Subject: Self-driving robot for tending our assembly benches

Hello,

We run assembly lines where small parts travel between benches by hand. We want a robot arm on a self-driving base that parks at a bench, takes parts, sets them on its own deck and drives on. We expect to need 150 a year.

Benches are 700 to 1,000 mm high. With its gripper pointing down, the arm must reach 600 mm beyond one long side of the vehicle. Parts weigh up to 1.5 kg and are up to 100 mm wide. Other tools will follow, so we need 5 kg at the tool flange, tool included, on ISO 9409-1-50-4-M6. Parts must land within 1 mm, though the vehicle may park 20 mm off. The arm must also fit our fixed stands: four M8 screws on a 132 mm circle and two 8 mm dowels 128 mm apart.

The deck carries 300 N, takes a 400 x 300 mm crate, has M8 threads on a 100 mm grid for our fixtures, and lies no higher than 830 mm. With the arm folded, the robot stays within 1,050 x 650 mm. Our lift table limits it to 160 kg.

It drives at 1.2 m/s or more over ramped sills 15 mm high, and runs three hours between charges at an average of 300 W. Our charging docks are 24 V. The halls are dry and dusty, 10 to 35 °C, with people walking on all sides. An emergency stop must halt arm and wheels to IEC 60204-1, category 1.

We aim at a build cost of EUR 30,000, tooling spread over three years. We assume the usual machine builder's means: your own machining, welding and assembly, and suppliers for castings, forgings, mouldings, extrusions, sheet work, gears, printing, coatings and electronics.

Regards,
Production Engineering

---

**What the benches ask of the arm**

The hard pick is on the 1,000 mm bench. With the gripper shut, its tips hang 267 mm below the tool flange, and the flange lies 82 mm below the wrist. The wrist must therefore stand at 1,349 mm. Links of 425 and 392 mm, from a shoulder at 1,042 mm, put the tool 859 mm from the base joint's axis.

If the arm stands on the vehicle's centreline, 292 mm of that is lost over its own side and 567 mm remains, which misses 600. I move it 147 mm toward the working side and 714 mm remains. A 150 mm pedestal raises the shoulder and gives about 80 mm of that. Lengthwise the arm goes to the rear. In the middle it would leave 282 mm of deck at each end, too little for the crate. At the rear, 585 x 444 mm stays free.

**Stacking it inside the footprint**

Base, cabinet, deck and arm stand on top of each other. The control box measures 475 x 423 x 268 mm. Hung behind the cabinet, it would end 675 mm behind the base's middle and make the robot 1,123 mm long, over the limit of 1,050. Stood on edge on the two bearers beside the battery hatch, it would lift the deck to 848 mm, over the limit of 830. It lies flat, and the deck comes to 754 mm.

The deck is 10 mm aluminium plate, thick enough for M8 threads. The same plate in steel adds 17 kg and takes an estimated 148 kg past 160. A welded frame of 30 x 30 x 2 mm tube carries it. With 300 N in mid-span, one 340 mm cross rail sees 25.5 Nm, or about 14 MPa. A long rail, free over 654 mm, sees 49 Nm, or about 27 MPa, against a yield of 235 MPa.

**Wheels that follow the floor, then stand rigid**

Two driven wheels near mid-length steer by their difference in speed, and four castors carry the corners. With fixed drive wheels, a 15 mm sill under the front castors would lift them about 8 mm clear of the floor. Each drive wheel therefore hangs on a carrier that slides 14 mm down and 20 mm up on two rods. Two springs of 6.7 N/mm, pressed 29 mm, give 195 N each. With the carrier's own weight a wheel bears about 433 N, and at a friction of 0.6 the pair pulls 520 N. At 230 rpm a 125 mm wheel runs 1.5 m/s.

Springs are a poor footing for an arm. When the base stops, a spring-applied rod lock of 1,500 N holds each carrier. With the 390 N from the springs it bears 1,890 N, more than the whole loaded robot weighs, so the arm works on six rigid wheels.

Base, cabinet and control box, about 128 kg, act some 0.2 m inside the wheel line: 251 Nm. The stretched arm with 5 kg pulls outward with about 95 Nm. The controller also slows the first two axes to 60°/s when the tool is far outside the deck.

**Two joint sizes for six axes**

Stretched level with 5 kg, the arm loads its shoulder with about 105 Nm: 50 from the load and 55 from the links, by estimated masses. A size 25 strain wave gear of 101:1 is rated 108 Nm on average and peaks at 150. Its motor gives 1.8 x 101 = 182 Nm before losses.

One size throughout would be simplest. But the large joint's gear and motor alone weigh 1.4 kg more than the small one's. Three of them at the wrist add about 35 Nm at the shoulder, beyond its rating. Six sizes would split the volume and multiply patterns and moulds. Two sizes, three of each, give 450 joints a year per size.

Each brake is a toothed star that a pin catches. The star is clamped on the motor shaft so that it slips before the gear is overloaded. In the large joint, 450 N on two faces at 15.5 mm, a friction of 0.12 and 101:1 hold 169 Nm. The arm needs about 114 Nm, even with the gripper counted on top of the 5 kg. At a friction of 0.2 the star slips at about 281 Nm, just under the 284 Nm that the gear bears for a moment, so friction and spring force are to be tested, and the spring weakened if need be.

Joints and links meet in twist couplings: screws stand ready in one side, pass keyholes in the other, and lock after a short turn. The links are aluminium tubes of 85 and 75 mm, bonded and pinned to turned collars.

**Wires through the middle**

Power and data run from joint to joint through hollow shafts. Each axis turns up to 360° both ways, so the wires may twist and no slip rings are needed. In the shoulder that is one turn over about 118 mm, or 3,060° per metre. Each pole is split into two or four thin PTFE-insulated wires, which bear more twist than one thick wire. Their life is still to be tested.

**Gripping and finding the part**

A small gearmotor turns a screw, and its nut swings two parallel-link fingers. At 560 N on the nut, each finger presses with 280 x 12 x cos 22° / 80 = 39 N when nearly shut. At a friction of 0.5 the two pads hold 39 N, against 15 N for the part. A camera on the gripper reads a marker at the bench and corrects the parking error.

**Processes at 150 a year**

The cost aim decides these.

- Joint housings are sand-cast in A356 round one core and bored from the output end, so the fitted seats line up. A die-casting die is hard to recover on 450 a year.
- Lids are injection moulded, with draft and a slanted parting line.
- The base's large covers are vacuum-formed ABS, which needs only simple forms.
- Chassis, panels and control box are laser-cut, and folded where needed.
- Deck rims are sawn from an extrusion, and their corners printed in nylon.
- Gears, motors, bearings, scanners, battery and computers are bought.

**Keeping people safe**

Two 270° scanners in opposite corners see all round. The wheels run only with the arm stowed. The arm moves only with the wheels still, both locks shut and the scanner fields free. On an emergency stop the drives brake first, then relays cut the power: the arm's after 0.5 s, the wheels' after 1.2 s.

**Building and servicing it**

The chassis gets its wheels, battery and electronics, then its shell. The cabinet bolts to four posts. The control box is wired and shut on the bench and slides in through a 624 x 308 mm side doorway. Deck, pedestal and arm follow, joint by joint. With the box out, the battery lifts through a 530 x 320 mm hatch.

**Check against the brief**

- Reach of 600 mm: met, 714 mm at the highest bench.
- 5 kg at the flange: not shown yet. The estimate allows a load's centre up to about 90 mm beyond it. Further out, the first wrist joint passes its rated 11 Nm. The shoulder then has only about 3 Nm left below its rating, so the links' masses must be weighed, and the links lightened if the shoulder's load exceeds that rating.
- Parts of 1.5 kg and 100 mm: met, with 110 mm of opening.
- Placing within 1 mm: to be tested.
- Tool flange and stand pattern: met, with four M6 on 50 mm, and four M8 on 132 mm with two 8 mm dowels 128 mm apart.
- Deck: 754 mm high, 33 M8 threads, room for the crate and 300 N: met.
- Footprint: met, 913 x 584 mm of 1,050 x 650, including the pendant and its holder.
- Mass: 148 kg by estimate, to be weighed.
- Speed: met on the level, 1.5 m/s against 1.2; over the sills it is to be tested.
- Ramped 15 mm sills: met in wheel travel, with about 8 mm used of 14 down and 15 of 20 up. From rest, a square edge above about 9 mm would make the drive wheels slip.
- Three hours: met, 24 V x 50 Ah / 300 W = 4 h with a new battery, and still 3 h with a quarter of its capacity gone. A battery of 40 Ah would weigh about 3 kg less, but it gives 3.2 h when new and falls short once it has lost more than about 6 % of its capacity. The case of 330 x 170 x 170 mm holds 9.5 litres. At 300 Wh per litre the cells fill about 4 of them, which leaves room for the protection board, fuses and gauge. Recharging from the 24 V dock at 15 A takes 3.3 h or more; the dock's charging voltage is to be asked of the buyer.
- Emergency stop, scanner fields, tipping margin, dust and heat at 35 °C: to be tested.
- Cost: not costed. Parts, work and tooling over 450 robots must be priced against the EUR 30,000. Two joint sizes, sand castings, formed covers and sheet work serve it.

The joints have no hard stops, so the controller alone protects the wires from over-twisting. That stays open: before release each joint needs a stop at the ends of its two turns.

design.py (build123d, millimetres) builds the pieces and their assembly, and ends with product, the parts list, where each made piece names the folder of its shop programs. Its other words: bodies: what moves as one, the first standing still; joins: how the copies of a body hold; joints: a tree, each at 0 in the pose drawn; stops: copies that meet at the end of a range; loops: pins that close a linkage; couples: gears, screws, belts and cables; followers: pushed along until they touch; rolls: how it runs on the floor; springs: their two ends; order: each copy with the way it comes from, and how far; show: about six seconds of the product at work; along: threaded on before the wire is fixed; carries: the load of its use; yearly: how many are made in a year; spec: the ratings, loads, sizes and flows of such a product; drives: what moves each axis; tools: tool points with their payload; harnesses: wires and cables with their ends, holds and runs, cut to length. Part 1 of 5:

FILE: design.py
"""Mobile manipulator: a self-driving base, a cabinet with a hole-grid deck, a six-axis arm and a gripper with a camera."""
from functools import cache, partial
from math import asin, atan2, cos, degrees, hypot, radians, sin, sqrt, tan
from types import SimpleNamespace as Sizes

from build123d import *


PITCH = {2.5: 0.45, 3: 0.5, 4: 0.7, 5: 0.8, 6: 1, 8: 1.25, 10: 1.5, 12: 1.75}  # ISO 261, coarse
CLEAR = {2.5: 2.9, 3: 3.4, 4: 4.5, 5: 5.5, 6: 6.6, 8: 9, 10: 11, 12: 13}  # ISO 273
PCB = 1.6
LOCK_WASHERS = {5: (5.4, 9, 1.8), 12: (13, 19.5, 2.5)}  # DIN 25201 wedge pairs; other screws in metal go in with thread locker
PILOT_PLAY, BUSH_PRESS = 0.05, 0.02  # off a spigot's radius, and on that of an ISO 3547 bush
END_PLAY = 0.15  # behind the inner plate, so that the gear seats on its flange alone
PRELOAD_ROOM, GLUE_PLAY = 0.8, 0.015  # for the wave washer behind the rear motor bearing; off the radius of a bonded seat
STRETCH, SQUEEZE = 0.98, 0.12  # rubber rings are made 2 % under their seats; a seal ring is squeezed along its axis too

# ---- Base: its front is at -x. Chassis, drives and electronics
WHEEL_R, WHEEL_W, TRACK, AXLE_X = 62.5, 35, 445, 26
CASTOR_X, CASTOR_Y, TRAIL, CASTOR_W = 305, 203, 38, 32
PLATE_X, PLATE_Y, PLATE_Z, PLATE_T = 396, 235, 157, 5
PLATE_TOP = PLATE_Z + PLATE_T
TRAY_X, TRAY_Y, TRAY_Z, STEEL_T = 390, 95, 50, 3
GUSSET_X, GUSSET_W, GUSSET_H = 196, 115, 90
BASE_H = 352
SHELL_X, SHELL_Y, SHELL_R, SHELL_Z, SHOULDER_Z, SHELL_TOP = 429, 268, 46, 205, 308, BASE_H - 0.5
SCANNER_X, SCANNER_Y, SCANNER_Z, SCANNER_R, SCANNER_H, BULGE_R, BULGE_BLEND = 392, 236, 141, 47, 152, 56, 800
SCANNER_BACK, SCANNER_SCREWS, SCANNER_FEET = 52, [(-18, 250), (18, 250)], [(-74, -14), (-74, 14)]
PLINTH_X, PLINTH_Y, PLINTH_R = 390, 230, 22
ABS_WALL, DRAFT = 3, 1.5
SKIRT_X, SKIRT_Y, SKIRT_DEPTH, SKIRT_LOW, SKIRT_ARCH, SKIRT_TOP = 423, 262, 18, 52, 135, 166
SIDE = Sizes(start=-341, end=377, apron=173, arch=55, edge=9, blocks=(-150, 150), light=(-341.5, 377))
END = Sizes(start=-216, end=185, apron=96, arch=36, edge=5, blocks=(-60, 60), light=(-216, 185.5))
BLOCK_W, BLOCK_L, BLOCK_H, BLOCK_DROP, BLOCK_SCREW, BUMPER_WEB = 20, 44, 15, 70, 37, 7
SONAR_U, SONAR_Z, SONAR_GAP, SONAR_D = 133, 152, 24, 14
WINDOW_W, WINDOW_H, LENS_Z, CONTACT_Z = 32, 24, 138, 87
EYE_Y, EYE_Z, EYE_W, EYE_H = 39, 271, 48, 28
STRIP_SECTION = [(0, 0), (20, 0), (40, 7), (40, 17), (0, 3)]
FOAM_W, FOAM_T, APRON_R, END_CAP_T = 12, 1.1, 18, 2
POST_X, POST_Y, POST_D, POST_SPIGOT, POST_ACCESS = 250, 185, 30, 20, 18
RISER, RISER_D = (300, 0), 140  # the cables' way into the cabinet, and the way down to the base's fuses and the main switch's terminals
HATCH_X, HATCH = -75, (530, 320, 30)  # in the shell and the cabinet's floor: battery and electronics come out through it and a side doorway
CARRIER_Y, CARRIER_T, CARRIER_L, CARRIER_LOW, CARRIER_HIGH, LUG_X, LUG_LOW = 188, 28, 140, -22, 36, 34, -8
ROD_X, ROD_D, ROD_PLAY, ROD_NECK, ROD_COLLAR, BUSH_D, BUSH_L, AXLE_D = 55, 12, 0.08, 22, (29, 3), 14, 20, 15
WHEEL_DROOP, WHEEL_BUMP = 14, 20  # a sill of 20 under the castors asks 10.4 down, and under the wheel 20 up
# The springs give 195 N each as fitted. Each drive wheel bears 433 N; at a friction of 0.6 the pair pulls with 520 N and holds 115 N m of yaw.
WHEEL_COIL = Sizes(outer=29, wire=3, active_coils=7, free_length=84.5)
# A rod lock holds each carrier whenever the base stands, so that the arm works on six rigid wheels.
LOCK, LOCK_Y, LOCK_FOOT, LOCK_SCREWS, LOCK_ROD_D, LOCK_ROD_L, LOCK_STUD = (44, 24, 78), -3, (72, 5), [(-29, 0), (29, 0)], 10, 135, 14
GEARBOX_SCREWS, GEARBOX_GRIP = [(x, z) for x in (-25, 25) for z in (-12, 20)], 15
MOTOR_LEAD, CHARGE_LEAD, LEAD_HOLE, MOUNT_H, LANE_Y = (112, -144), (-187, -60), 28, 4, 110
BATTERY = (330, 170, 170)
STRAP_W, STRAP_FOOT, STRAP_TOE, STRAP_GAP, STRAP_PAD = 30, 100, 7, 2, 3
SWITCH_X, SWITCH_HOLE, SWITCH_DEPTH, SWITCH_THROW, SWITCH_LEAD, SWITCH_TIES = 403, (44.5, 22), 36, 16, (190, 0), [(250, -12), (250, 12)]
TERMINAL, TERMINAL_HOLE = (10, 12, 14), 15
DEPTH_CAMERA_X, DEPTH_FOOT_X = -378, -356

# ---- Cabinet. Frame and control box
CAB_X, CAB_Y, CAB_R, SKIN = 407, 250, 28, 1.5
RIM_Z, DECK_Z, DECK_T, LEDGE_W, LEDGE_T, RIM_WALL = 686, 754, 10, 16, 5, 2.5
DECK_X, DECK_Y, DECK_UNDER = CAB_X - CAB_R, CAB_Y - CAB_R, DECK_Z - DECK_T
SEAM, RIM_GAP = 2, 3  # the deck seats on the rails alone: its rim clears the welded skin, which may stand 2 high
SKIN_H = RIM_Z - RIM_GAP - BASE_H
SIDE_PANEL = Sizes(half=336, top_screw=260)
END_PANEL = Sizes(half=177, top_screw=100)
PANEL_EDGE, PANEL_ROWS, PANEL_TOP_ROW = 12, (34, 164, 294), 319
GRID = 100  # M8 threads; with four eye bolts in them a hoist lifts the cabinet off the base
FLOOR_TOP = BASE_H + STEEL_T
BAR, BAR_WALL, FRAME_X, FRAME_Y = 30, 2, 342, POST_Y
CROSS_RAILS, SURROUND_T, SLEEVE_D = (-FRAME_X, 0, 272, FRAME_X), 5, 15
RAIL_HOLE_Y = 100
DECK_SCREWS_X, PEDESTAL_BOLTS_X = (-300, -100, 100), (262, 308)
SIDE_RIM_SCREWS, END_RIM_SCREWS = (-300, 0, 300), (-150, 150)
STOP_RISE, STOP_SEAT, STOP_WALL, STOP_D, STOP_STROKE, BUTTON_STROKE = 42, 31, 6, 16, 3, 1
ARM_X, ARM_Y = 303, 147
PEDESTAL, PEDESTAL_R, PEDESTAL_WALL, PEDESTAL_H, CAP_H, CAP_EDGE, CAP_SPIGOT = 194, 8, 3, 129, 21, 18, 5
# The cap seats on the pillars alone. The cover stops short of it and is screwed to the plate on the two sides that overhang the deck
CAP_GAP, PEDESTAL_PLAY, COVER_SCREWS, COVER_SCREW_Z, COVER_HOLE, COVER_THREAD = 1.5, 0.5, (-60, 60), 4.5, 3.6, 7
PILLAR_AT, PILLAR_D, PEDESTAL_PLATE_T, ARM_CABLE_D = 60, 25, 8, 36
PORT_W, PORT_H, PORT_T, PORT_X, PORT_Z, PORT_GAP, LAMP_D, BUTTON_D = 68, 46, 3, 40, 75, 29, 8, 19
LAMP_NUT_H, BUTTON_NUT_H = 4, 3
BOX_L, BOX_W, BOX_H, BOX_LIP, BOX_TAB, BOX_TAB_W = 475, 423, 268, 18, 44, 36  # it lies between the posts, clear of their screws
BOX_SEAL, BOX_SEAL_FREE, DOOR_STANDOFF, CLINCH_HOLE = 2.5, 4, 5.4, 4.2
BOX_WALL_H = BOX_H - SKIN - BOX_SEAL
BOX_ENTRY, BOX_ENTRY_Z = (166, 56), 162
WALL_SOCKETS = {"Feed socket": Sizes(kind="XT60", y=-165, hole=(20, 13), depth=16), "Network socket": Sizes(kind="RJ45", y=-122, hole=(18, 18), depth=32)}
FAN, FAN_HOLES, FAN_Z, HANDLE_SPAN = 120, 105, 130, 150
PENDANT, PENDANT_Y, PENDANT_Z, PENDANT_OUTLET, PENDANT_LEAD, PENDANT_CABLE_D, PENDANT_HOLE = (330, 40, 210), -52, 478, 85, (136, 560), 5.5, 24
HOLDER_W, HOLDER_PLAY, HOLDER_BACK, HOLDER_LIP, HOLDER_CHEEK, HOLDER_SCREWS = 180, 2, 150, 28, 50, [(y, z) for y in (-70, 70) for z in (45, 135)]
HORN_Y, HORN_Z, HORN_R, HORN_L, HORN_SCREW, CABLE_TURNS = 97, 412, 31, 50, 12, 7  # the pendant's cable and the horns it is wound on

# ---- Arm
SHOULDER_H, UPPER_ARM, FOREARM, WRIST_OFFSET, WRIST_LENGTH, FLANGE_LENGTH = 138, 425, 392.25, 109.15, 94.65, 82.3
PAN, LEAN, DROOP = 9, 9.5, 15.5
# Each axis turns 360 degrees both ways from the controller's zero, where the arm lies straight ahead.
# The controller keeps the links apart: the wrist meets the shoulder when the elbow is bent by about 160.
POSE = {"base turn": PAN, "shoulder": LEAN - 90, "elbow": 90 - LEAN + DROOP, "wrist 1": 90 + DROOP, "wrist 2": 90, "wrist 3": 0}
# Twist couplings: screws stand in a port, pass the keyholes of a rim, and lock with a turn.
BIG = Sizes(name="Large", n=10, m=4, circle=49, pilot=40, spigot=3, rim=56, t=3, twist=10, eye=9.2, screw=12, washer=0.8)
MID = Sizes(name="Elbow", n=10, m=4, circle=38, pilot=30, spigot=3, rim=44, t=3, twist=13, eye=9.2, screw=12, washer=0.8)
WEE = Sizes(name="Small", n=8, m=3, circle=31, pilot=25, spigot=2, rim=36, t=2.5, twist=13, eye=7.2, screw=8, washer=0.5)
# Joints: heights run from the output face toward the lid, other sizes are radii. Their insides
LARGE = Sizes(name="Large", joint=BIG, r=58, port_r=56.5, out=74, port=61.85, blend=8, top=140, lid_low=100, lid_high=132, lid_edge=10,
              lid_posts=(45, 135, 225, 315), post_r=47, lid_pocket=4, nose=7.4, ring=7.8, neck=15, neck_r=55.2, room=54, port_room=37, sleeve=42.5, moat=53,
              hub=7, hub_r=38, hub_pilot=16, out_n=8, out_m=5, out_r=28, out_screw=14, dowel=(5, 12), dowel_at=112.5,
              gear_r=43, gear_rim=52.5, gear_seat=20, gear_t=7, gear_end=44, gear_n=8, gear_m=4, gear_circle=47.5, gear_screw=16, cup=31.5, cup_z=24, wave=10,
              tube=9, tube_bore=7, tube_race=(8.5, 11.5, 4), bore=10.5, end=14, journal=15, race=21, race_w=7, press=0.008, preload=150,
              seal=18.5, seal_w=4, snout=12.5, rotor_seat=17, plate_t=4, plate_circle=35,
              stator=38, gap=28, stack_z=57, stack=24, coil=5, wall=88, floor=97, star=28, washer=(18.5, 450), clip=(13.3, 1.5), code=20,
              brake_at=90, board=51, board_hole=10, notch=30, side_notch=(116, 34), rated=108, peak=150,
              plugs=((-27, 0), (6, 20), (5, -18.5)), sensor_plugs=((-10, 24), (-14, -25), (-14, -16)), phase_wire=("AWG18 PTFE", 7.5))
SMALL = Sizes(name="Small", joint=WEE, r=37.5, port_r=36.5, out=53, port=WRIST_LENGTH - 53, blend=7, top=112, lid_low=65, lid_high=91.5, lid_edge=9,
              lid_posts=(50, 180, 310), post_r=27.5, lid_pocket=3.2, nose=5.7, ring=6.1, neck=11.6, neck_r=35.2, room=34, port_room=23, sleeve=28.5, moat=None,
              hub=5.5, hub_r=22.5, hub_pilot=10, out_n=6, out_m=3, out_r=17, out_screw=10, dowel=(4, 10), dowel_at=90,
              gear_r=27, gear_rim=33.5, gear_seat=15, gear_t=5, gear_end=31, gear_n=6, gear_m=3, gear_circle=30.5, gear_screw=10, cup=18, cup_z=17, wave=7,
              tube=5, tube_bore=3.5, tube_race=(4.5, 7, 3), bore=5.75, end=8, journal=8.5, race=13, race_w=5, press=0.005, preload=60,
              seal=11.5, seal_w=3, snout=7, rotor_seat=10, plate_t=3, plate_circle=21.5,
              stator=25, gap=17.5, stack_z=41, stack=14, coil=4, wall=60.5, floor=69, star=17, washer=(11.5, 130), clip=(7.6, 1), code=12,
              brake_at=100, board=31.5, board_hole=6.5, notch=19, side_notch=(143, 23), rated=11, peak=28,
              plugs=((-16, 0), (5, 14), (5, -13)), sensor_plugs=((-10, 20), (-9, -22), (-9, -14)), phase_wire=("AWG24 PTFE", 1.2))
# At a friction of 0.12 to 0.2 the stars hold 169 to 281 N m at a large joint and 29 to 48 at a small one.
# The loaded arm puts 114 and 16 on them; the gears bear 284 and 54 for a moment.
# Brake and encoders, above a housing's rear wall
STAR_Z, STAR_T, STAR_TEETH, PIN_OUT, PIN_STROKE, PIN_SPRING, PIN_GUIDE = 5.5, 2, 6, 1.8, 2.5, 3, 5
PIN_SHANK, PIN_GUIDED, PIN_COIL, PLUNGER_TOP, MOTOR_LEADS_D = PIN_GUIDE - 0.05, 9, (6.5, 0.4), 15, 5.2
WAVE_FREE, WAVE_FITTED, WAVE_WIRE, CLIP_PLAY = 2.9, 1.4, 0.35, 0.1
CLIP_Z = STAR_Z + STAR_T + WAVE_FITTED  # the circlip lies on its groove's far flank
CODE_Z, MAGNET_Z, CODE_T, READER_Z, READER_T, TUBE_STOP = 10.5, 15, 3.5, 10, 4.5, 1
SOLENOID_SCREWS, READER_SCREWS = [(-3, 13), (3, 13)], [(12.5, -4), (12.5, 4)]
BOARD_POST, LID_POST, LID_WALL = 22, 12, 2
WIRE_BUSHES, WIRE_BUSH_LIP, NOTCH_W = {"Large wire bush": (LARGE, 3.6), "Elbow wire bush": (LARGE, 2.3), "Small wire bush": (SMALL, 2.3)}, 2.5, 14
TIE_HOLE, TIE_INSET, TOOL_TIE = 2.2, 1.5, (2.6, -6)
SEAL_LEDGE, SNOUT_PAST, LINER_WALL, LINER_FLARE, LINER_PRESS = 1, 2, 0.5, 1.5, 0.06
FLAT_DEPTH, FLAT_PLAY, DOWEL_PLAY = 0.65, 0.14, 0.05  # the motor shaft in the wave generator, and the gear's dowels in the output flange
GASKET, GASKET_FREE = 1, 1.5  # closed-cell foam, squeezed by a third
UPPER = Sizes(joint=BIG, r=42.5, wall=3, band=11, lip=56, flare=27, lap=25, key_at=180)
FORE = Sizes(joint=MID, r=37.5, wall=2.5, band=10, lip=46, flare=22, lap=20, key_at=180)
WRIST = Sizes(joint=WEE, r=FORE.r, wall=FORE.wall, band=8, lip=38, flare=24, lap=20, key_at=0)
TUBE_SKIM, GLUE_LINE, KEY_D, KEY_L, KEY_Z = 0.5, 0.1, 3, 8, 2.5  # the tubes' ends are bored, and a pin clocks each collar
KEY_NOTCH = (2 * KEY_Z + 1, KEY_D + 0.04)
ELBOW_PORT, ELBOW_R, ELBOW_WALL = 61, 46, 5
ELBOW_DROP = LARGE.port + WRIST_LENGTH - WRIST_OFFSET
UPPER_TUBE = UPPER_ARM - 2 * (LARGE.port + UPPER.flare)
FORE_TUBE = FOREARM - ELBOW_PORT - FORE.flare - SMALL.port - WRIST.flare
FOOT_R, FOOT_H, FOOT_BOLTS, FOOT_SEAT, FOOT_DOWELS = 74.5, SHOULDER_H - LARGE.out, 66, 10, 64
FOOT_DOWEL_D, FOOT_DOWEL_DEPTH, FOOT_SLOT = 8.02, 9, 10  # one dowel stands in a hole, the other in a slot
TOOL_H, TOOL_R, TOOL_ROOM = FLANGE_LENGTH - SMALL.out, 36.5, 17
ISO_R, ISO_H, ISO_CIRCLE, ISO_RECESS, ISO_DEPTH = 31.5, 6.5, 25, 15.75, 6  # ISO 9409-1-50-4-M6
TOOL_BOARD_R, TOOL_BOARD_SCREW, TOOL_SPACER, TOOL_SOCKET_Z = 23, 18.5, 3, 11
SOCKET_M, SOCKET_PITCH, SOCKET_COLLAR, SOCKET_NOSE = 8, 1, 2, 7  # IEC 61076-2-104
TOOL_SEAM, CONTACT_D, CONTACT_T, CONTACT_L = (4, 4.6, 0.4), 10, 1.5, 4
RECESS_FLOOR = ISO_DEPTH + CONTACT_T - TOOL_H  # the contact lies behind the depth that a tool's spigot may take
CONTACT_PINS, CONTACT_PEG, PEG_D, PEG_L = 2.5, (0, 9.5), 3, 2.5

# ---- Gripper: z runs from the tool flange to the tips, x is the fingers' travel. Its drive
ADAPTER_RIM, ADAPTER_H, BRACKET_T, EAR_T, EAR_Z, BRACKET_LIP = 7, 17, 6, 4, 41, 30
BRACKET_SCREWS, EAR_SCREW_Y, EAR_SCREW_Z = [(-16, 0), (16, 0), (0, -12), (0, 12)], 10, 34
BODY_X, BODY_Y, BODY_WALL, BODY_BEVEL, HEAD_R, HEAD_Z, ROOM_Z = 29, 18, 3, 1.5, 37.5, 121, 46
MOTOR_BLOCK_Z, MOTOR_BLOCK_H, MOTOR_BLOCK_X, BLOCK_SCREW_X, GRIP_MOTOR_SCREW = 103, 9, 14, 7.5, 9
SHELL_SCREWS = [(-19, 40), (19, 40), (0, 151)]
OUTER_PIVOT, INNER_PIVOT, LINK, LINK_W, LINK_T, LINK_GAP, LEVER, PIN_D = (22, 123), (9, 142), 80, 11, 2.5, 18, 12, 4
COVER_FROM, COVER_TO, COVER_PEGS = 14, 65, (25, 55)
PAD_FACE, PAD_W, PAD_Z, PAD_L, PAD_SCREWS, STEM_W, STEM_T = 12, 22, 8, 37, (20, 33), 11, 4.5
PAD_PILOT, PAD_HOLE = 1.7, 5.8
FINGER_ANGLE, OPENING = 38, 110
SHUT_ANGLE, OPEN_ANGLE = (degrees(asin((gap / 2 + PAD_FACE - INNER_PIVOT[0]) / LINK)) for gap in (0, OPENING))
LEVER_ANGLE = 24  # the links' angle at which the levers lie level
PLUG_R, PLUG_COLLAR, PLUG_LUG, BLANK_SCREW = 5.9, (9, 27, 34), 13.5, (-11, 59)
# A pin in the adapter passes the bracket and enters the rear shell. Turned round, the gripper stands 5.5 off and its contacts stay apart
CLOCK_PIN, CLOCK_D, CLOCK_L, CLOCK_SEAT, CLOCK_HOLE = (10, 11), 4, 20, 8, (4.2, 7)
GRIP_BOARD, GRIP_BOARD_Z, GRIP_BOARD_SCREW = (48, 25), 60, 20
CAMERA, CAMERA_Y, CAMERA_Z, CAMERA_RIM, CAMERA_SCREWS, CAMERA_LEAD_Z = (28, 50, 42), 35, 32, 7, (51, 69), 60

UP = (Align.CENTER, Align.CENTER, Align.MIN)
DOWN = (Align.CENTER, Align.CENTER, Align.MAX)
CUT = Mode.SUBTRACT


# ======== Features that many pieces share
def polar(r, angle):
    return r * cos(radians(angle)), r * sin(radians(angle))


def circle_of(r, n, start=0.0):
    return [polar(r, start + 360 * k / n) for k in range(n)]


def corners(x, y):
    return [(x, y), (-x, y), (-x, -y), (x, -y)]


def at_height(points, z):
    return [(x, y, z) for x, y in points]


def chamfered(profile):
    """A half section (r, z); a third number chamfers that corner."""
    points = []
    for k, (r, z, *edge) in enumerate(profile):
        for other in (profile[k - 1], profile[(k + 1) % len(profile)]) if edge else ():
            share = edge[0] / hypot(other[0] - r, other[1] - z)
            points.append((r + (other[0] - r) * share, z + (other[1] - z) * share))
        if not edge:
            points.append((r, z))
    return points


def outline(points, plane=Plane.XY):
    """A closed sketch through points; a third number rounds that corner."""
    with BuildSketch(plane) as sketch:
        with BuildLine():
            Polyline([p[:2] for p in points], close=True)
        make_face()
        for x, y, radius in (p for p in points if len(p) == 3):
            fillet(sketch.vertices().sort_by_distance((x, y, 0))[0], radius)
    return sketch.sketch


def turn(profile, mode=Mode.ADD):
    revolve(outline(chamfered(profile), Plane.XZ), Axis.Z, mode=mode)


def turned(profile):
    with BuildPart() as piece:
        turn(profile)
    return piece.part


def ring_section(inner, outer, low, high, edge=None):
    return [(r, z, edge) if edge else (r, z) for r, z in ((inner, low), (outer, low), (outer, high), (inner, high))]


def tapped(m, depth):
    """Blind threads at the current locations, with the core hole two pitches deeper."""
    Cylinder(m / 2, depth, align=DOWN, mode=CUT)
    Cylinder((m - PITCH[m]) / 2, depth + 2 * PITCH[m], align=DOWN, mode=CUT)


def drilled(d, depth):
    Cylinder(d / 2, depth, align=DOWN, mode=CUT)


def dowel_seat(d):
    """Reamed under an ISO 2338 m6 pin."""
    return d - 0.02


def countersunk(m, depth):
    """Seats for ISO 10642 heads."""
    drilled(CLEAR[m], depth)
    Cone(m / 2, 1.12 * m, 0.62 * m, align=DOWN, mode=CUT)


def bent_section(points, t, radius, plane):
    """The section of a bent sheet: points run along one face, and the metal lies to their left."""
    near, far = [], []
    for k, point in enumerate(map(Vector, points)):
        ways = [(Vector(b) - Vector(a)).normalized() for a, b in zip(points[max(k - 1, 0):k + 1], points[max(k, 1):k + 2])]
        left = [Vector(-way.Y, way.X) for way in ways]
        other = point + (left[0] + left[-1]) * (t / (1 + left[0].dot(left[-1])))
        radii = [(), ()] if len(ways) == 1 else [(radius + t,), (radius,)][::1 if ways[0].cross(ways[1]).Z > 0 else -1]
        near.append((point.X, point.Y, *radii[0]))
        far.append((other.X, other.Y, *radii[1]))
    return outline(near + far[::-1], plane)


def facing(origin, z_dir, x_dir):
    return Location(Plane(origin, x_dir=x_dir, z_dir=z_dir))


# ======== Arm: couplings, housings and lids
def coupling_angles(c):
    return [360 * (k + 0.5) / c.n for k in range(c.n)]


def port_of(j):
    return facing((j.port, 0, j.out), (1, 0, 0), (0, 0, 1))


ELBOW_PORT_AT = facing((ELBOW_PORT, 0, -ELBOW_DROP), (1, 0, 0), (0, 0, 1))


def cut_port(c, place):
    """The pilot bore and the threads of a twist coupling."""
    with Locations(place):
        drilled(2 * c.pilot, c.spigot + 1)
        Cone(c.pilot, c.pilot + 0.4, 0.4, align=DOWN, mode=CUT)
        with Locations([polar(c.circle, a) for a in coupling_angles(c)]):
            tapped(c.m, c.screw - 2)


def keyhole(c):
    with BuildSketch() as sketch:
        SlotArc(Edge.make_circle(c.circle, start_angle=0, end_angle=c.twist), CLEAR[c.m])
        with Locations(polar(c.circle, c.twist)):
            Circle(c.eye / 2)
    return sketch.sketch


def cut_keyholes(c):
    extrude([keyhole(c).face().rotate(Axis.Z, a) for a in coupling_angles(c)], c.t, dir=(0, 0, 1), mode=CUT)


def lid_slope(j):
    return degrees(atan2(j.lid_high - j.lid_low, 2 * j.r))


def lid_plane(j, above=0.0):
    return Plane(Pos(0, 0, (j.lid_low + j.lid_high) / 2) * Rot(0, -lid_slope(j), 0)).offset(above)


def lid_posts(j):
    return [polar(j.post_r, a) for a in j.lid_posts]


def brake_place(j):
    return Rot(0, 0, j.brake_at) * Pos(j.star + PIN_OUT, 0, j.floor)


def reader_place(j):
    return Rot(0, 0, -j.brake_at) * Pos(j.code + 0.5, 0, j.floor)


def housing_skin(j, stock=0.0):
    """The barrel and its side port, blended; stock lengthens the three ends for machining."""
    with BuildPart() as skin:
        with Locations(Pos(0, 0, j.nose - stock) * Rot(0, 0, 180)):
            Cylinder(j.r, j.top, align=UP)
        with Locations(port_of(j) * Pos(0, 0, j.blend)):
            Cylinder(j.port_r, j.port + j.blend, align=DOWN)
        fillet(skin.edges().filter_by(GeomType.BSPLINE), j.blend)
        split(bisect_by=Plane(port_of(j)).offset(stock), keep=Keep.BOTTOM)
        split(bisect_by=lid_plane(j, stock), keep=Keep.BOTTOM)
        if j.floor > j.lid_low:  # the rear wall stands above the low side of the rim
            with BuildPart():
                with Locations(lid_plane(j)):
                    Cylinder(j.room, 10, align=UP)
                split(bisect_by=Plane.XY.offset(j.floor + stock), keep=Keep.BOTTOM)
    return skin.part


def housing_room(j, stock=0.0, reach=1.0):
    """The cored room round the motor's sleeve, from the port to the lid."""
    with BuildPart() as room:
        with Locations((0, 0, j.lid_high + reach)):
            Cylinder(j.room - 2, j.lid_high + reach - (j.moat or j.floor + stock), align=DOWN)
        with Locations(port_of(j) * Pos(0, 0, reach)):
            Cylinder(j.port_room, j.port + reach, align=DOWN)
        turn([(0, 0), (j.gear_r + 4, 0), (j.gear_r + 4, j.stack_z - 5), (j.sleeve, j.stack_z), (j.sleeve, j.floor + stock), (0, j.floor + stock)], CUT)
        with Locations([Rot(0, 0, a) * Pos(j.post_r, 0, 0) for a in j.lid_posts]):  # ribs under the board's posts
            Box(24, 9, j.floor + stock, align=UP, mode=CUT)
    return room.part


def housing_bores(j):
    """(radius, depth from the output face): gear flange, gear, stator, windings, rear bearing, its lip."""
    return [(j.gear_rim + 0.5, j.gear_seat), (j.gear_r, j.gear_end + j.plate_t + END_PLAY), (j.stator + 0.025, j.stack_z + j.stack),
            (j.stator - 1, j.wall), (j.race, j.wall + j.race_w + PRELOAD_ROOM), (j.seal, j.floor + 1)]


FITTED_BORES = (1, 2, 4)


def housing(j):
    with BuildPart() as piece:
        add(housing_skin(j))
        add(housing_room(j), mode=CUT)
        with Locations((0, 0, j.floor)):
            Cylinder(j.room, j.top, align=UP, mode=CUT)
        turn(ring_section(j.neck_r, j.port, 0, j.neck), CUT)
        for r, depth in housing_bores(j):
            Cylinder(r, depth, align=UP, mode=CUT)
        for (_, mouth), (r, _) in (housing_bores(j)[k - 1:k + 1] for k in FITTED_BORES):
            with Locations((0, 0, mouth)):
                Cone(r + 0.4, r, 0.4, align=UP, mode=CUT)
        with Locations(Plane.XY.offset(j.gear_seat).location * Rot(180, 0, 0)), Locations(circle_of(j.gear_circle, j.gear_n)):
            tapped(j.gear_m, j.gear_screw - j.gear_t + 1.5)
        cut_port(j.joint, port_of(j))
        with Locations(at_height(lid_posts(j), j.floor)):
            tapped(3, 6)
        with Locations([brake_place(j) * Pos(p) for p in SOLENOID_SCREWS] + [reader_place(j) * Pos(p) for p in READER_SCREWS]):
            tapped(2.5, 5.5)
        with Locations(brake_place(j)):
            drilled(PIN_GUIDE, j.floor - j.wall + 1)
        with Locations((j.gap + 3.5, 0, j.floor)):
            drilled(MOTOR_LEADS_D, j.floor - j.wall + 1)
    return piece.part


def lid_dome(j, inset):
    r, top = j.r + 0.6 - inset, j.top - inset
    with BuildPart() as dome:
        revolve(outline([(0, j.lid_low - 5), (r, j.lid_low - 5), (r - j.r / 900 * (top - j.lid_low + 5), top, j.lid_edge - inset), (0, top)], Plane.XZ), Axis.Z)
    return dome.part


def board_top(j):
    return j.floor + BOARD_POST + PCB


def lid_seat(j):
    return board_top(j) + LID_POST


def lid_outside(j):
    with BuildPart() as body:
        turn([(0, j.lid_low - 5), (j.r + 1.2, j.lid_low - 5), (j.r + 0.4, j.top), (0, j.top)])  # the bead round the rim
        split(bisect_by=lid_plane(j, GASKET + 2.5), keep=Keep.BOTTOM)
        add(lid_dome(j, 0))
        split(bisect_by=lid_plane(j, GASKET), keep=Keep.TOP)
        with Locations(at_height(lid_posts(j), lid_seat(j) + LID_WALL)):
            Cone(j.lid_pocket, j.lid_pocket + 0.3, 12, align=UP, mode=CUT)
    return body.part


def lid_inside(j):
    with BuildPart() as room:
        add(lid_dome(j, LID_WALL))
        with Locations(at_height(lid_posts(j), lid_seat(j))):
            Cone(j.lid_pocket + 1.4, j.lid_pocket + 1.7, 12, align=UP, mode=CUT)
            Cylinder(CLEAR[3] / 2, 2 * LID_WALL)
    return room.part


def lid(j):
    with BuildPart() as piece:
        add(lid_outside(j))
        add(lid_inside(j), mode=CUT)
    return piece.part


def lid_gasket(j):
    stretch = 1 / cos(radians(lid_slope(j)))
    with BuildPart() as piece:
        with BuildSketch():
            Ellipse((j.r - 0.2) * stretch, j.r - 0.2)
            Ellipse((j.room + 0.3) * stretch, j.room + 0.3, mode=CUT)
        extrude(amount=GASKET_FREE)
    return piece.part


def cover_ring(j):
    """Its step runs on the back of the output flange's rim. With the seal ring lifted, it slides back clear of the coupling screws."""
    c, bore = j.joint, j.neck_r + 0.1
    return turned([(c.rim + 0.15, 0.2), (j.r - 0.2, 0.2), (j.r - 0.2, j.ring), (bore, j.ring), (bore, c.t + 0.02), (c.rim + 0.15, c.t + 0.02)])


def seal_ring(j):
    return turned(ring_section(round(STRETCH * j.neck_r - 0.05, 1), j.r, round(j.neck - (j.neck - j.ring) / (1 - SQUEEZE), 1), j.neck))


# ======== Arm: inside a joint
def output_flange(j):
    c = j.joint
    with BuildPart() as piece:
        turn([(j.tube_bore, 0, 0.3), (c.pilot - 3, 0), (c.pilot - 3, -c.spigot), (c.pilot - PILOT_PLAY, -c.spigot, 0.4), (c.pilot - PILOT_PLAY, 0), (c.rim, 0, 0.3), (c.rim, c.t),
              (j.hub_r, c.t), (j.hub_r, j.hub), (j.hub_pilot - 0.02, j.hub), (j.hub_pilot - 0.02, j.hub + 3, 0.4), (j.tube + 0.04, j.hub + 3, 0.4),
              (j.tube + 0.04, TUBE_STOP), (j.tube_bore, TUBE_STOP)])
        cut_keyholes(c)
        with Locations(Rot(180, 0, 0)):
            with Locations(circle_of(j.out_r, j.out_n)):
                countersunk(j.out_m, j.hub)
        with Locations(at_height(flange_dowels(j), j.hub)):
            drilled(j.dowel[0] + DOWEL_PLAY, j.hub)
        with Locations((*grease_port(j), j.hub)):
            drilled(3, j.hub)
    return piece.part


def grease_port(j):
    return polar(j.hub_pilot + 3.5, 180 / j.out_n)


def flange_dowels(j):
    return circle_of(j.out_r, 2, j.dowel_at)


def plate_screws(j):
    return circle_of(j.plate_circle, 3, 60)


def tube_bearing_z(j):
    return j.floor + CODE_Z + CODE_T - j.tube_race[2]


def cable_tube(j):
    """Its rear end runs in a bearing in the motor shaft, which keeps the encoder's ring true."""
    seat, end = j.tube_race[0] - GLUE_PLAY, j.floor + MAGNET_Z + CODE_T
    return turned([(j.tube_bore, TUBE_STOP, 0.3), (j.tube, TUBE_STOP, 0.3), (j.tube, tube_bearing_z(j)), (seat, tube_bearing_z(j)), (seat, end, 0.2), (j.tube_bore, end, 0.5)])


def tube_liner(j):
    """The bus twists in it, and leaves over its flared end."""
    r, bore, end = j.tube_bore + LINER_PRESS, j.tube_bore - LINER_WALL, j.floor + MAGNET_Z + CODE_T
    return turned([(bore, -LINER_WALL, 0.4), (r + LINER_FLARE, -LINER_WALL), (r + LINER_FLARE, 0), (r, 0), (r, end, 0.2), (bore, end)])


def front_bearing_z(j):
    return j.stack_z - 1 - j.race_w


def shaft_flats(j):
    return j.end - FLAT_DEPTH


def snout_z(j):
    return j.cup_z - SEAL_LEDGE - j.seal_w - SNOUT_PAST


def wave_seat_z(j):
    return j.gear_end - j.wave - 0.5


def motor_shaft(j, stock=0.0):
    """Its snout runs in a seal in the gear's output, so that its bore lies outside the grease. stock: what the lathe leaves for grinding."""
    journal, recess = j.journal + j.press + stock, tube_bearing_z(j) - 0.5
    start, shoulder, star, clip = wave_seat_z(j), j.gear_end - 0.5, j.floor + STAR_Z, j.floor + CLIP_Z
    stack_end, end, seat, slip = j.stack_z + j.stack, j.floor + CODE_Z + CODE_T, j.rotor_seat - 0.02, j.end - 0.02
    with BuildPart() as piece:
        turn([(j.bore, snout_z(j)), (j.snout + stock, snout_z(j), 0.5 + stock), (j.snout + stock, start),
              (slip + stock, start, 0.3 + stock), (slip + stock, shoulder), (journal, shoulder, 0.15 + stock), (journal, j.stack_z - 1), (seat, j.stack_z - 1, 0.3),
              (seat, stack_end), (seat + 2, stack_end), (seat + 2, stack_end + 2), (seat, stack_end + 2), (seat, j.wall, 0.3), (journal, j.wall),
              (journal, star), (slip, star), (slip, clip - CLIP_PLAY), (j.clip[0], clip - CLIP_PLAY), (j.clip[0], clip + j.clip[1]),
              (slip, clip + j.clip[1]), (slip, end, 0.3), (j.tube_race[1], end, 0.2), (j.tube_race[1], recess), (j.bore, recess)])
        with Locations([(side * (shaft_flats(j) + 1), 0, start) for side in (1, -1)]):  # two flats drive the wave generator
            Box(2, 2 * j.end, j.wave, align=UP, mode=CUT)
    return piece.part


def inner_plate(j):
    """Screwed to the gear's back on flange sealant; the housing's bore centres both."""
    seat, top = front_bearing_z(j), j.stack_z - 1
    with BuildPart() as piece:
        turn([(j.seal, j.gear_end, 0.4), (j.gear_r - 0.02, j.gear_end), (j.gear_r - 0.02, j.gear_end + j.plate_t, 0.5), (j.race + 3, j.gear_end + j.plate_t), (j.race + 3, top, 0.4),
              (j.race, top, 0.4), (j.race, seat), (j.seal, seat)])
        with Locations(at_height(plate_screws(j), j.gear_end + j.plate_t)):
            drilled(CLEAR[3], j.plate_t)
    return piece.part


def gear_case(j):
    """Circular spline and the crossed roller bearing's outer ring."""
    with BuildPart() as piece:
        turn([(j.hub_r + 0.3, j.hub + 1), (j.gear_r, j.hub + 1), (j.gear_r, j.gear_seat - j.gear_t), (j.gear_rim, j.gear_seat - j.gear_t), (j.gear_rim, j.gear_seat, 0.4),
              (j.gear_r - 0.02, j.gear_seat), (j.gear_r - 0.02, j.gear_end, 0.5), (j.cup + 0.2, j.gear_end), (j.cup + 0.2, j.gear_end - j.wave),
              (j.hub_r + 0.3, j.gear_end - j.wave), (j.hub_r + 0.3, j.cup_z - 3), (j.hub_r + 3, (j.hub + j.cup_z) / 2), (j.hub_r + 0.3, j.hub + 3)])
        with Locations(at_height(circle_of(j.gear_circle, j.gear_n), j.gear_seat)):
            drilled(CLEAR[j.gear_m], j.gear_t)
        with Locations(at_height(plate_screws(j), j.gear_end)):
            drilled(3, 6)
    return piece.part


def gear_output(j):
    """Flexspline and the crossed roller bearing's inner ring with its rollers."""
    with BuildPart() as piece:
        turn([(j.hub_pilot, j.hub, 0.5), (j.hub_r, j.hub), (j.hub_r + 0.2, j.hub + 3), (j.hub_r + 2.9, (j.hub + j.cup_z) / 2), (j.hub_r + 0.2, j.cup_z - 3), (j.hub_r, j.cup_z),
              (j.cup, j.cup_z), (j.cup, j.gear_end - 0.5), (j.cup - 0.8, j.gear_end - 0.5), (j.cup - 0.8, j.cup_z),
              (j.hub_pilot - SEAL_LEDGE, j.cup_z), (j.hub_pilot - SEAL_LEDGE, j.cup_z - SEAL_LEDGE), (j.hub_pilot, j.cup_z - SEAL_LEDGE)])
        with Locations(at_height(circle_of(j.out_r, j.out_n), j.hub)):
            Cylinder(j.out_m / 2, 2 * j.out_m, align=UP, mode=CUT)
        with Locations(at_height(flange_dowels(j), j.hub)):
            Cylinder(j.dowel[0] / 2 + 0.005, 7, align=UP, mode=CUT)
        with Locations((*grease_port(j), j.cup_z)):
            drilled(2, j.cup_z)
    return piece.part


def wave_generator(j):
    with BuildPart() as piece:
        with BuildSketch(Plane.XY.offset(j.gear_end - 0.5)):
            Circle(j.cup - 1)
        extrude(amount=-j.wave)
        with BuildSketch():
            Circle(j.end)
            Rectangle(2 * shaft_flats(j) + FLAT_PLAY, 2 * j.cup, mode=Mode.INTERSECT)
        extrude(amount=j.gear_end, mode=CUT)
        turn(ring_section(0.8 * j.cup - 1, j.cup - 2, j.gear_end - 2, j.gear_end), CUT)  # the flexible bearing's cage
    return piece.part


def stator_slots(j):
    with BuildSketch(Plane.XY.offset(j.stack_z)) as slots:
        with PolarLocations((j.gap + j.stator - 1) / 2, 12):
            Rectangle(j.stator - j.gap - 4, j.gap / 4)
    return slots.sketch


def stator(j):
    with BuildPart() as piece:
        turn(ring_section(j.gap, j.stator, j.stack_z, j.stack_z + j.stack))
        extrude(stator_slots(j), j.stack, mode=CUT)
    return piece.part


def windings(j):
    with BuildPart() as piece:
        extrude(stator_slots(j), j.stack)
        for low in (j.stack_z - j.coil, j.stack_z + j.stack):
            turn(ring_section(j.gap + 0.3, j.stator - 2, low, low + j.coil))
    return piece.part


def rotor(j):
    return turned(ring_section(j.rotor_seat, j.gap - 0.6, j.stack_z, j.stack_z + j.stack, 0.5))


def bearing_ring(bore, outside, width, inner):
    """The row of balls is a ridge in the outer ring"""
    play = 0 if inner else 0.05
    track, crest, half = bore + 0.32 * (outside - bore) + play, bore + 0.15 * (outside - bore) + play, 0.2 * width + play
    seat = bore if inner else outside
    return turned([(seat, 0, 0.3), (track, 0, 0.3), (track, width / 2 - half), (crest, width / 2 - half), (crest, width / 2 + half), (track, width / 2 + half),
                   (track, width, 0.3), (seat, width, 0.3)])


def bearing_inner(j):
    return bearing_ring(j.journal, j.race, j.race_w, True)


def bearing_outer(j):
    return bearing_ring(j.journal, j.race, j.race_w, False)


def preload_washer(j):
    return turned(ring_section(j.seal, j.race - 0.2, -0.2, PRELOAD_ROOM))  # drawn flat, and 0.2 into the bearing that it presses


def lip_seal(lip, outer, width):
    return turned([(lip + 1, 0), (outer, 0), (outer, width), (lip + 0.6, width), (lip, 1)])


def shaft_seal(j):
    return lip_seal(j.journal, j.seal, j.seal_w)


def output_seal(j):
    return lip_seal(j.snout, j.hub_pilot, j.seal_w)


def brake_star(j):
    with BuildPart() as piece:
        with BuildSketch() as star:
            Circle(j.star - 4)
            with PolarLocations(j.star - 3, STAR_TEETH, start_angle=180 / STAR_TEETH):
                Rectangle(8, 4)
            Circle(j.star, mode=Mode.INTERSECT)
            fillet(star.vertices(), 1)
            Circle(j.end + 0.1, mode=CUT)
        extrude(amount=STAR_T)
    return piece.part


def wave_washer(j):
    """Three turns of flat wire, drawn without their waves and 0.2 into the star that they press"""
    inner, outer, height = j.end + 0.2, j.washer[0], WAVE_FITTED + 0.2
    with BuildPart() as piece:
        for k in range(3):
            low = k * (height - WAVE_WIRE) / 2 - 0.2
            turn(ring_section(inner, outer, low, low + WAVE_WIRE))
        revolve(outline(ring_section(inner, outer, -0.2, WAVE_FITTED), Plane.XZ), Axis.Z, 4)
    return piece.part


def circlip(j):
    """DIN 471."""
    with BuildPart() as piece:
        turn(ring_section(j.clip[0], j.end + 2.5, 0, j.clip[1]))
        with Locations((j.end, 0)):
            Box(8, 2, 8, mode=CUT)
    return piece.part


def code_ring(j):
    return turned(ring_section(j.end, j.code, 0, CODE_T, 0.3))


def magnet_ring(j):
    return turned(ring_section(j.tube_race[0], j.code, 0, CODE_T, 0.3))


def drive_board(j):
    angle, root = j.side_notch
    with BuildPart() as piece:
        with BuildSketch():
            Circle(j.board)
            Circle(j.board_hole, mode=CUT)
            with Locations(lid_posts(j)):
                Circle(1.6, mode=CUT)
            with Locations((j.sleeve - TIE_INSET, NOTCH_W / 2 + 2.8)):
                Circle(TIE_HOLE / 2, mode=CUT)
            with Locations((j.notch + 20, 0)):  # motor leads and the wires from the port
                RectangleRounded(40, NOTCH_W, 3, mode=CUT)
            with Locations([Rot(0, 0, a) * Pos(root + 20, 0) for a in (angle, -angle)]):  # brake and encoder leads
                RectangleRounded(40, 9, 3, mode=CUT)
        extrude(amount=PCB)
    return piece.part


def wire_bush(j, d):
    """It grips the bus in the board's middle, clear of the turning tube's rim."""
    r = j.board_hole + 0.1
    return turned([(d / 2, -WIRE_BUSH_LIP, 0.4), (r + 0.6, -WIRE_BUSH_LIP), (r + 0.6, 0), (r, 0), (r, PCB, 0.3), (d / 2 + 2, PCB), (d / 2, -0.5)])


def make_brake_pin(stock=0.0):
    """stock: what the lathe leaves on the shank for grinding."""
    r = PIN_SHANK / 2 + stock
    return turned([(0, -PIN_GUIDED), (r, -PIN_GUIDED, 0.3 + stock), (r, PIN_SPRING), (4, PIN_SPRING), (4, PIN_SPRING + 2), (0, PIN_SPRING + 2)])


def make_brake_spring():
    return turned(ring_section(PIN_COIL[0] / 2 - PIN_COIL[1], PIN_COIL[0] / 2, 0, PIN_SPRING))


def make_solenoid():
    with BuildPart() as piece:
        extrude(outline([(-6, 9), (6, 9), (6, 0), (16.5, 0), (16.5, 2), (8, 2), (8, 18.5), (-6, 18.5)], Plane.YZ), 6, both=True)
        with Locations((-5, 7, 2)):  # the star passes here
            Box(8, 3, 7, align=UP, mode=CUT)
        turn([(0, 9), (1.05, 9), (1.05, 11), (2.55, 11), (2.55, PLUNGER_TOP + PIN_STROKE), (0, PLUNGER_TOP + PIN_STROKE)], CUT)
        with Locations(at_height(SOLENOID_SCREWS, 2)):
            drilled(CLEAR[2.5], 2)
    return piece.part


def make_solenoid_plunger():
    return turned([(0, PIN_SPRING + 2), (1, PIN_SPRING + 2), (1, 11), (2.5, 11), (2.5, PLUNGER_TOP), (0, PLUNGER_TOP)])


def reader_block(start, height):
    with BuildPart() as piece:
        with BuildSketch():
            with Locations(((start + 16) / 2, 0)):
                RectangleRounded(16 - start, 15, 1.5)
            with Locations(READER_SCREWS):
                Circle(CLEAR[2.5] / 2, mode=CUT)
        extrude(amount=height)
    return piece.part


def make_reader_bracket():
    return reader_block(9, READER_Z)


def make_motor_reader():
    return reader_block(0, READER_T)


def make_output_reader():
    with BuildPart() as piece:
        add(reader_block(0, READER_T))
        with Locations(at_height(READER_SCREWS, READER_T)):
            drilled(5, 3)
    return piece.part


# ======== Arm: foot, links and tool flange
def make_foot():
    with BuildPart() as piece:
        turn([(54, 0, 0.5), (FOOT_R, 0, 0.5), (FOOT_R, 3), (BIG.rim - 1, FOOT_H), (38, FOOT_H), (38, FOOT_H - 15), (54, FOOT_H - 25)])
        cut_port(BIG, Pos(0, 0, FOOT_H))
        with BuildSketch(Plane.XY.offset(FOOT_SEAT)):
            with PolarLocations(FOOT_BOLTS + 10, 4, start_angle=45):
                SlotCenterToCenter(20, 18)
        extrude(amount=FOOT_H, mode=CUT)
        with Locations(at_height(circle_of(FOOT_BOLTS, 4, 45), FOOT_SEAT)):
            drilled(8.5, FOOT_SEAT)
        with BuildSketch():
            with Locations((FOOT_DOWELS, 0)):
                Circle(FOOT_DOWEL_D / 2)
            with Locations((-FOOT_DOWELS, 0)):
                SlotOverall(FOOT_SLOT, FOOT_DOWEL_D)
        extrude(amount=FOOT_DOWEL_DEPTH, mode=CUT)
    return piece.part


def tube_seat(link):
    return link.r - link.wall + TUBE_SKIM


def key_place(link):
    """On the tube's skin, looking outward."""
    return Rot(0, 0, link.key_at) * facing((link.r, 0, link.flare + KEY_Z), (1, 0, 0), (0, 0, 1))


def collar(link):
    """A tube's end: the coupling's rim, a groove for the screw heads, a flare, and a spigot that is bonded into the tube."""
    c, spigot = link.joint, tube_seat(link) - GLUE_LINE
    bore, root, groove, end = c.pilot - 3, c.circle - c.eye / 2 - 1, c.t + c.m + 1, link.flare + link.lap
    relief = [(spigot - 3, end), (spigot - 3, groove + 12), (bore, groove + 4)] if spigot - bore > 4 else [(bore, end, 0.5)]
    lip = [(c.rim, link.band), (link.lip, link.band)] if link.lip > c.rim else []
    with BuildPart() as piece:
        turn([(bore, -c.spigot), (c.pilot - PILOT_PLAY, -c.spigot, 0.4), (c.pilot - PILOT_PLAY, 0), (c.rim, 0, 0.3), (c.rim, c.t), (root, c.t), (root, groove), (c.rim, groove), *lip,
              (link.lip, link.band + 3), (link.r + 0.3, link.flare), (spigot, link.flare), (spigot, end, 0.8), *relief])
        cut_keyholes(c)
        with Locations(key_place(link)):
            drilled(dowel_seat(KEY_D), KEY_L)
    return piece.part


def band(link):
    return turned(ring_section(round(STRETCH * link.joint.rim, 1), link.joint.rim + 1.6, 0.2, link.band))


def make_upper_collar():
    return collar(UPPER)


def make_elbow_collar():
    return collar(FORE)


def make_wrist_collar():
    return collar(WRIST)


def make_upper_band():
    return band(UPPER)


def make_elbow_band():
    return band(FORE)


def make_wrist_band():
    return band(WRIST)


def arm_tube(link, length):
    bore, seat, lap = link.r - link.wall, tube_seat(link), link.lap + 1
    with BuildPart() as piece:
        turn([(seat, 0), (link.r, 0), (link.r, length), (seat, length), (seat, length - lap), (bore, length - lap), (bore, lap), (seat, lap)])
        with BuildSketch(Plane.YZ):
            with Locations((0, 0), (0, length)):
                SlotCenterToCenter(*KEY_NOTCH, rotation=90)
        extrude(amount=-link.r, mode=CUT)
    return piece.part


def make_upper_tube():
    return arm_tube(UPPER, UPPER_TUBE)


def make_forearm_tube():
    return arm_tube(FORE, FORE_TUBE)

def elbow_bend(wall):
    """A quarter bend that narrows from the large joint to the forearm: quarter ellipses join the two end circles."""
    wide, narrow, weights = LARGE.r - wall, ELBOW_R - wall, (1, sqrt(0.5), 1)
    faces = [Face(Wire.make_circle(wide)), ELBOW_PORT_AT * Face(Wire.make_circle(narrow))]
    for u, v in corners(1, 1):
        net = [[(a * wide, b * wide, 0), (a * wide, b * (wide + narrow) / 2, a * narrow - ELBOW_DROP), (ELBOW_PORT, b * narrow, a * narrow - ELBOW_DROP)] for a, b in ((u, 0), (u, v), (0, v))]
        faces.append(Face.make_bezier_surface(net, [[a * b for a in weights] for b in weights]))
    return Solid(Shell(faces)).fix()


def elbow_room(reach=1.0):
    with BuildPart() as room:
        add(elbow_bend(ELBOW_WALL))
        split(bisect_by=Plane.XY.offset(-14), keep=Keep.BOTTOM)
        split(bisect_by=Plane(ELBOW_PORT_AT).offset(-14), keep=Keep.BOTTOM)
        for c, place in ((BIG, Pos()), (MID, ELBOW_PORT_AT)):
            with Locations(place * Pos(0, 0, reach)):
                Cylinder(c.pilot - 4, 16 + reach, align=DOWN)
    return room.part


def make_elbow():
    with BuildPart() as piece:
        add(elbow_bend(0))
        add(elbow_room(), mode=CUT)
        cut_port(BIG, Pos())
        cut_port(MID, ELBOW_PORT_AT)
    return piece.part


TOOL_SOCKET_AT = facing((0, TOOL_R - 1, -TOOL_SOCKET_Z), (0, 1, 0), (1, 0, 0))
EARTH_SCREW_AT = TOOL_SOCKET_AT * Pos(9.5, -1.5, -1.2)
CONTACT_AT = Pos(0, 0, RECESS_FLOOR)


def make_tool_flange():
    # The gripper is fed through a sealed contact in the middle
    bore, (near, far, seam) = CONTACT_D / 2, TOOL_SEAM
    with BuildPart() as piece:
        turn([(bore, -TOOL_ROOM, 0.5), (bore, RECESS_FLOOR, 0.5), (ISO_RECESS, RECESS_FLOOR), (ISO_RECESS, -TOOL_H, 0.5), (ISO_R - 0.02, -TOOL_H, 0.5),
              (ISO_R - 0.02, ISO_H - TOOL_H), (TOOL_R, ISO_H - TOOL_H, 0.5), (TOOL_R, 0), (WEE.pilot, 0), (WEE.pilot, -TOOL_ROOM)])
        turn(ring_section(TOOL_R - seam, TOOL_R, -far, -near), CUT)
        cut_port(WEE, Pos())
        with Locations(at_height(circle_of(TOOL_BOARD_SCREW, 2), -TOOL_ROOM)):
            tapped(2.5, 6.5)
        with Locations(Pos(0, 0, -TOOL_H) * Rot(180, 0, 0)):
            with Locations(circle_of(ISO_CIRCLE, 4, 45)):
                tapped(6, 9)
            with Locations((0, -ISO_CIRCLE)):
                drilled(6, 6.5)
        with Locations(TOOL_SOCKET_AT):
            Cylinder(6, 3, align=UP, mode=CUT)
            drilled(SOCKET_M, 12)
        with Locations(CONTACT_AT * Pos(CONTACT_PEG) * Rot(180, 0, 0)):
            drilled(PEG_D, PEG_L + 0.5)
        with Locations(EARTH_SCREW_AT):
            Cylinder(2.75, 3, align=UP, mode=CUT)
            tapped(2.5, 6)
    return piece.part


def make_tool_socket():
    r, nose = SOCKET_M / 2, SOCKET_COLLAR + SOCKET_NOSE
    with BuildPart() as piece:
        turn([(0, -5), (r, -5), (r, 0), (5.5, 0), (5.5, SOCKET_COLLAR), (r, SOCKET_COLLAR), (r, nose, 0.6), (0, nose)])
        with Locations(at_height(circle_of(2.2, 7) + [(0, 0)], nose)):
            drilled(0.8, 4)
    return piece.part


def make_socket_cap():
    with BuildPart() as piece:
        turn([(SOCKET_M / 2, 0), (5.2, 0, 0.3), (5.2, SOCKET_NOSE + 2, 0.6), (0, SOCKET_NOSE + 2), (0, SOCKET_NOSE + 0.6), (SOCKET_M / 2, SOCKET_NOSE + 0.6)])
        with Locations((0, 0, 4)), PolarLocations(5.2, 20):  # knurl
            Box(0.6, 0.6, 3, rotation=(0, 0, 45), mode=CUT)
    return piece.part


def make_tool_contact():
    """A peg on its ear clocks it in the flange."""
    r = CONTACT_D / 2 - 0.05
    with BuildPart() as piece:
        turn([(0, -CONTACT_T), (r + 2, -CONTACT_T, 0.4), (r + 2, 0), (r, 0), (r, CONTACT_L, 0.4), (0, CONTACT_L)])
        with BuildSketch():
            SlotCenterPoint(Vector(CONTACT_PEG) / 2, CONTACT_PEG, PEG_D + 3)
        extrude(amount=-CONTACT_T)
        with Locations(CONTACT_PEG):
            Cylinder(PEG_D / 2 - 0.05, PEG_L, align=UP)
    return piece.part


def make_tool_board():
    with BuildPart() as piece:
        with BuildSketch():
            Circle(TOOL_BOARD_R)
            Circle(4, mode=CUT)
            with Locations(circle_of(TOOL_BOARD_SCREW, 2)):
                Circle(1.35, mode=CUT)
            with Locations(both_sides([TOOL_TIE])):
                Circle(TIE_HOLE / 2, mode=CUT)
        extrude(amount=PCB)
    return piece.part


# ======== Gripper
def make_adapter():
    with BuildPart() as piece:
        turn([(6, 0, 0.5), (ISO_R, 0), (ISO_R, 0.3 - ISO_H, 0.5), (TOOL_R, 0.3 - ISO_H), (TOOL_R, ADAPTER_RIM - 1.5), (TOOL_R + 1, ADAPTER_RIM - 1.5), (TOOL_R + 1, ADAPTER_RIM),
              (ISO_R, ADAPTER_RIM), (ISO_R, ADAPTER_H, 0.5), (6, ADAPTER_H, 0.5)])
        with Locations(at_height(circle_of(ISO_CIRCLE, 4, 45), ADAPTER_H)):
            CounterBoreHole(CLEAR[6] / 2, 5.25, ADAPTER_H / 2)
        with Locations(at_height(BRACKET_SCREWS, ADAPTER_H)):
            tapped(4, 9)
        with Locations(Pos(0, -ISO_CIRCLE) * Rot(180, 0, 0)):
            drilled(6.02, 6)
        with Locations((*CLOCK_PIN, ADAPTER_H)):
            drilled(dowel_seat(CLOCK_D), ADAPTER_H)
    return piece.part


def ear_screws(x):
    return [facing((side * x, y, EAR_SCREW_Z), (side, 0, 0), (0, 0, 1)) for side in (1, -1) for y in (EAR_SCREW_Y, -EAR_SCREW_Y)]


def make_gripper_bracket():
    under, inner = ADAPTER_H + BRACKET_T, BODY_X - EAR_T
    with BuildPart() as piece:
        extrude(outline([(-BODY_X, ADAPTER_H), (BODY_X, ADAPTER_H), (BODY_X, EAR_Z), (inner, EAR_Z), (inner, under), (-inner, under), (-inner, EAR_Z), (-BODY_X, EAR_Z)], Plane.XZ), BODY_Y, both=True)
        extrude(outline([(-BODY_X, 0), (-BODY_X, -BRACKET_LIP, 5), (BODY_X, -BRACKET_LIP, 5), (BODY_X, 0)], Plane.XY.offset(ADAPTER_H)), 2, dir=(0, 0, 1))
        with Locations((0, 0, under)):
            drilled(12, BRACKET_T)
            with Locations(BRACKET_SCREWS):
                countersunk(4, BRACKET_T)
            with Locations(CLOCK_PIN):
                drilled(CLOCK_HOLE[0], BRACKET_T)
        with Locations(ear_screws(BODY_X)):
            countersunk(3, EAR_T)
    return piece.part


def both_sides(half):
    return half + [(-x, *rest) for x, *rest in reversed(half)]


def on_face(side, points, y):
    """Places on a plane of the gripper's wide face; their z looks along side."""
    return [facing((x, y, z), (0, side, 0), (1, 0, 0)) for x, z in points]


PIVOTS = both_sides([OUTER_PIVOT, INNER_PIVOT])
BLOCK_SCREWS = both_sides([(BLOCK_SCREW_X, MOTOR_BLOCK_Z + MOTOR_BLOCK_H / 2)])
BLANK_SCREWS = [facing((side * BODY_X, *BLANK_SCREW), (side, 0, 0), (0, 0, 1)) for side in (1, -1)]
CHEEK_Y, BODY_TOP = LINK_GAP / 2 + LINK_T + 0.2, ADAPTER_H + BRACKET_T + 0.5


def gripper_shell(side):
    top, neck, wall = BODY_TOP, BODY_X - EAR_T - 0.02, BODY_X - BODY_WALL
    way, block_end = (0, side, 0), MOTOR_BLOCK_Z + MOTOR_BLOCK_H
    with BuildPart() as piece:
        extrude(outline(both_sides([(neck, top, 2), (neck, EAR_Z + 3, 3.5), (BODY_X, EAR_Z + 7, 3), (BODY_X, HEAD_Z - 21, 20), (HEAD_R, HEAD_Z - 7, 12), (HEAD_R, HEAD_Z + HEAD_R, HEAD_R - 4)]), Plane.XZ), BODY_Y, dir=way)
        chamfer(piece.faces().sort_by(Axis((0, 0, 0), way))[-1].edges(), BODY_BEVEL)
        extrude(outline(both_sides([(wall, ROOM_Z, 3.5), (wall, block_end, 3.5)]), Plane.XZ), BODY_Y - BODY_WALL, dir=way, mode=CUT)
        extrude(outline(both_sides([(wall, HEAD_Z - 19), (HEAD_R - 3.5, HEAD_Z - 6, 8), (HEAD_R - 3.5, HEAD_Z + 3), (HEAD_R + 1, HEAD_Z + 3), (HEAD_R + 1, HEAD_Z + 40)]), Plane.XZ), CHEEK_Y, dir=way, mode=CUT)
        extrude(outline(both_sides([(7, 0), (7, ROOM_Z + 1)]), Plane.XZ), 6, dir=way, mode=CUT)  # the contact's plug floats between the shells
        short, long, low, high = -PLUG_COLLAR[0] - 3, PLUG_LUG + 2, PLUG_COLLAR[1] - 0.1, PLUG_COLLAR[2]  # its lug fits on one side only
        extrude(outline([(long, low, 3.2), (long, high, 3.2), (short, high, 3.2), (short, low, 3.2)], Plane.XZ), 6, dir=way, mode=CUT)
        with Locations(on_face(side, SHELL_SCREWS[-1:], 0)):
            Cylinder(3.1, CHEEK_Y, align=UP)
        with Locations(on_face(-side, PIVOTS, side * CHEEK_Y)):
            drilled(5.5, 4.8)
        with Locations(on_face(side, both_sides([INNER_PIVOT]), side * BODY_Y)):
            drilled(2.8, 3)
        with Locations([p for p in ear_screws(neck) if p.position.Y * side > 0]):
            tapped(3, 7)
        with Locations(on_face(side, BLOCK_SCREWS, side * BODY_Y)):
            countersunk(3, BODY_WALL)
    return piece.part


def make_front_shell():
    with BuildPart() as piece:
        add(gripper_shell(-1))
        with Locations(on_face(-1, SHELL_SCREWS, -BODY_Y)):
            CounterBoreHole(CLEAR[3] / 2, 3, 4, BODY_Y)
        with Locations(on_face(1, [(0, z) for z in CAMERA_SCREWS], BODY_WALL - BODY_Y)):
            countersunk(3, BODY_WALL)
        with Locations(on_face(-1, [(0, CAMERA_LEAD_Z)], -BODY_Y)):
            drilled(8, BODY_WALL)
        with Locations(BLANK_SCREWS):
            drilled(3, BODY_WALL)
    return piece.part


def make_rear_shell():
    posts = both_sides([(GRIP_BOARD_SCREW, GRIP_BOARD_Z)])
    with BuildPart() as piece:
        add(gripper_shell(1))
        with Locations(Pos(*CLOCK_PIN, BODY_TOP) * Rot(180, 0, 0)):
            drilled(*CLOCK_HOLE)
        with Locations(on_face(-1, SHELL_SCREWS, 0)):
            tapped(3, 7.5)
        with BuildSketch(Plane.XZ.offset(-CHEEK_Y)):  # ledges for the board
            with Locations(both_sides([(GRIP_BOARD_SCREW + 2.5, GRIP_BOARD_Z)])):
                RectangleRounded(11, 6, 2)
        extrude(amount=CHEEK_Y - BODY_Y)
        fillet([e for e in piece.edges().filter_by(Axis.Y) if abs(abs(e.center().X) - BODY_X + BODY_WALL) < 0.01 and abs(e.center().Z - GRIP_BOARD_Z) < 4], 3.2)
        with Locations(on_face(-1, posts, CHEEK_Y)):
            tapped(2.5, 4.1)
    return piece.part


def make_gripper_contact():
    """It reaches through bracket and adapter, and meets the flange's contact as the gripper slides between the ears"""
    (r, low, high), tip = PLUG_COLLAR, -ISO_DEPTH
    with BuildPart() as piece:
        turn([(0, tip + 1), (PLUG_R, tip + 1, 1), (PLUG_R, low), (r, low), (r, high), (0, high)])
        with Locations([(0, side * (PLUG_R + 3.05), high) for side in (1, -1)]):
            Box(2 * r, 6, high - low, align=DOWN, mode=CUT)
        with Locations((PLUG_LUG / 2, 0, (low + high) / 2)):
            Box(PLUG_LUG, 6, high - low - 2)
        with Locations(at_height(circle_of(CONTACT_PINS, 4), tip)):  # the pins, drawn half pressed in
            Cylinder(0.5, 1, align=UP)
    return piece.part
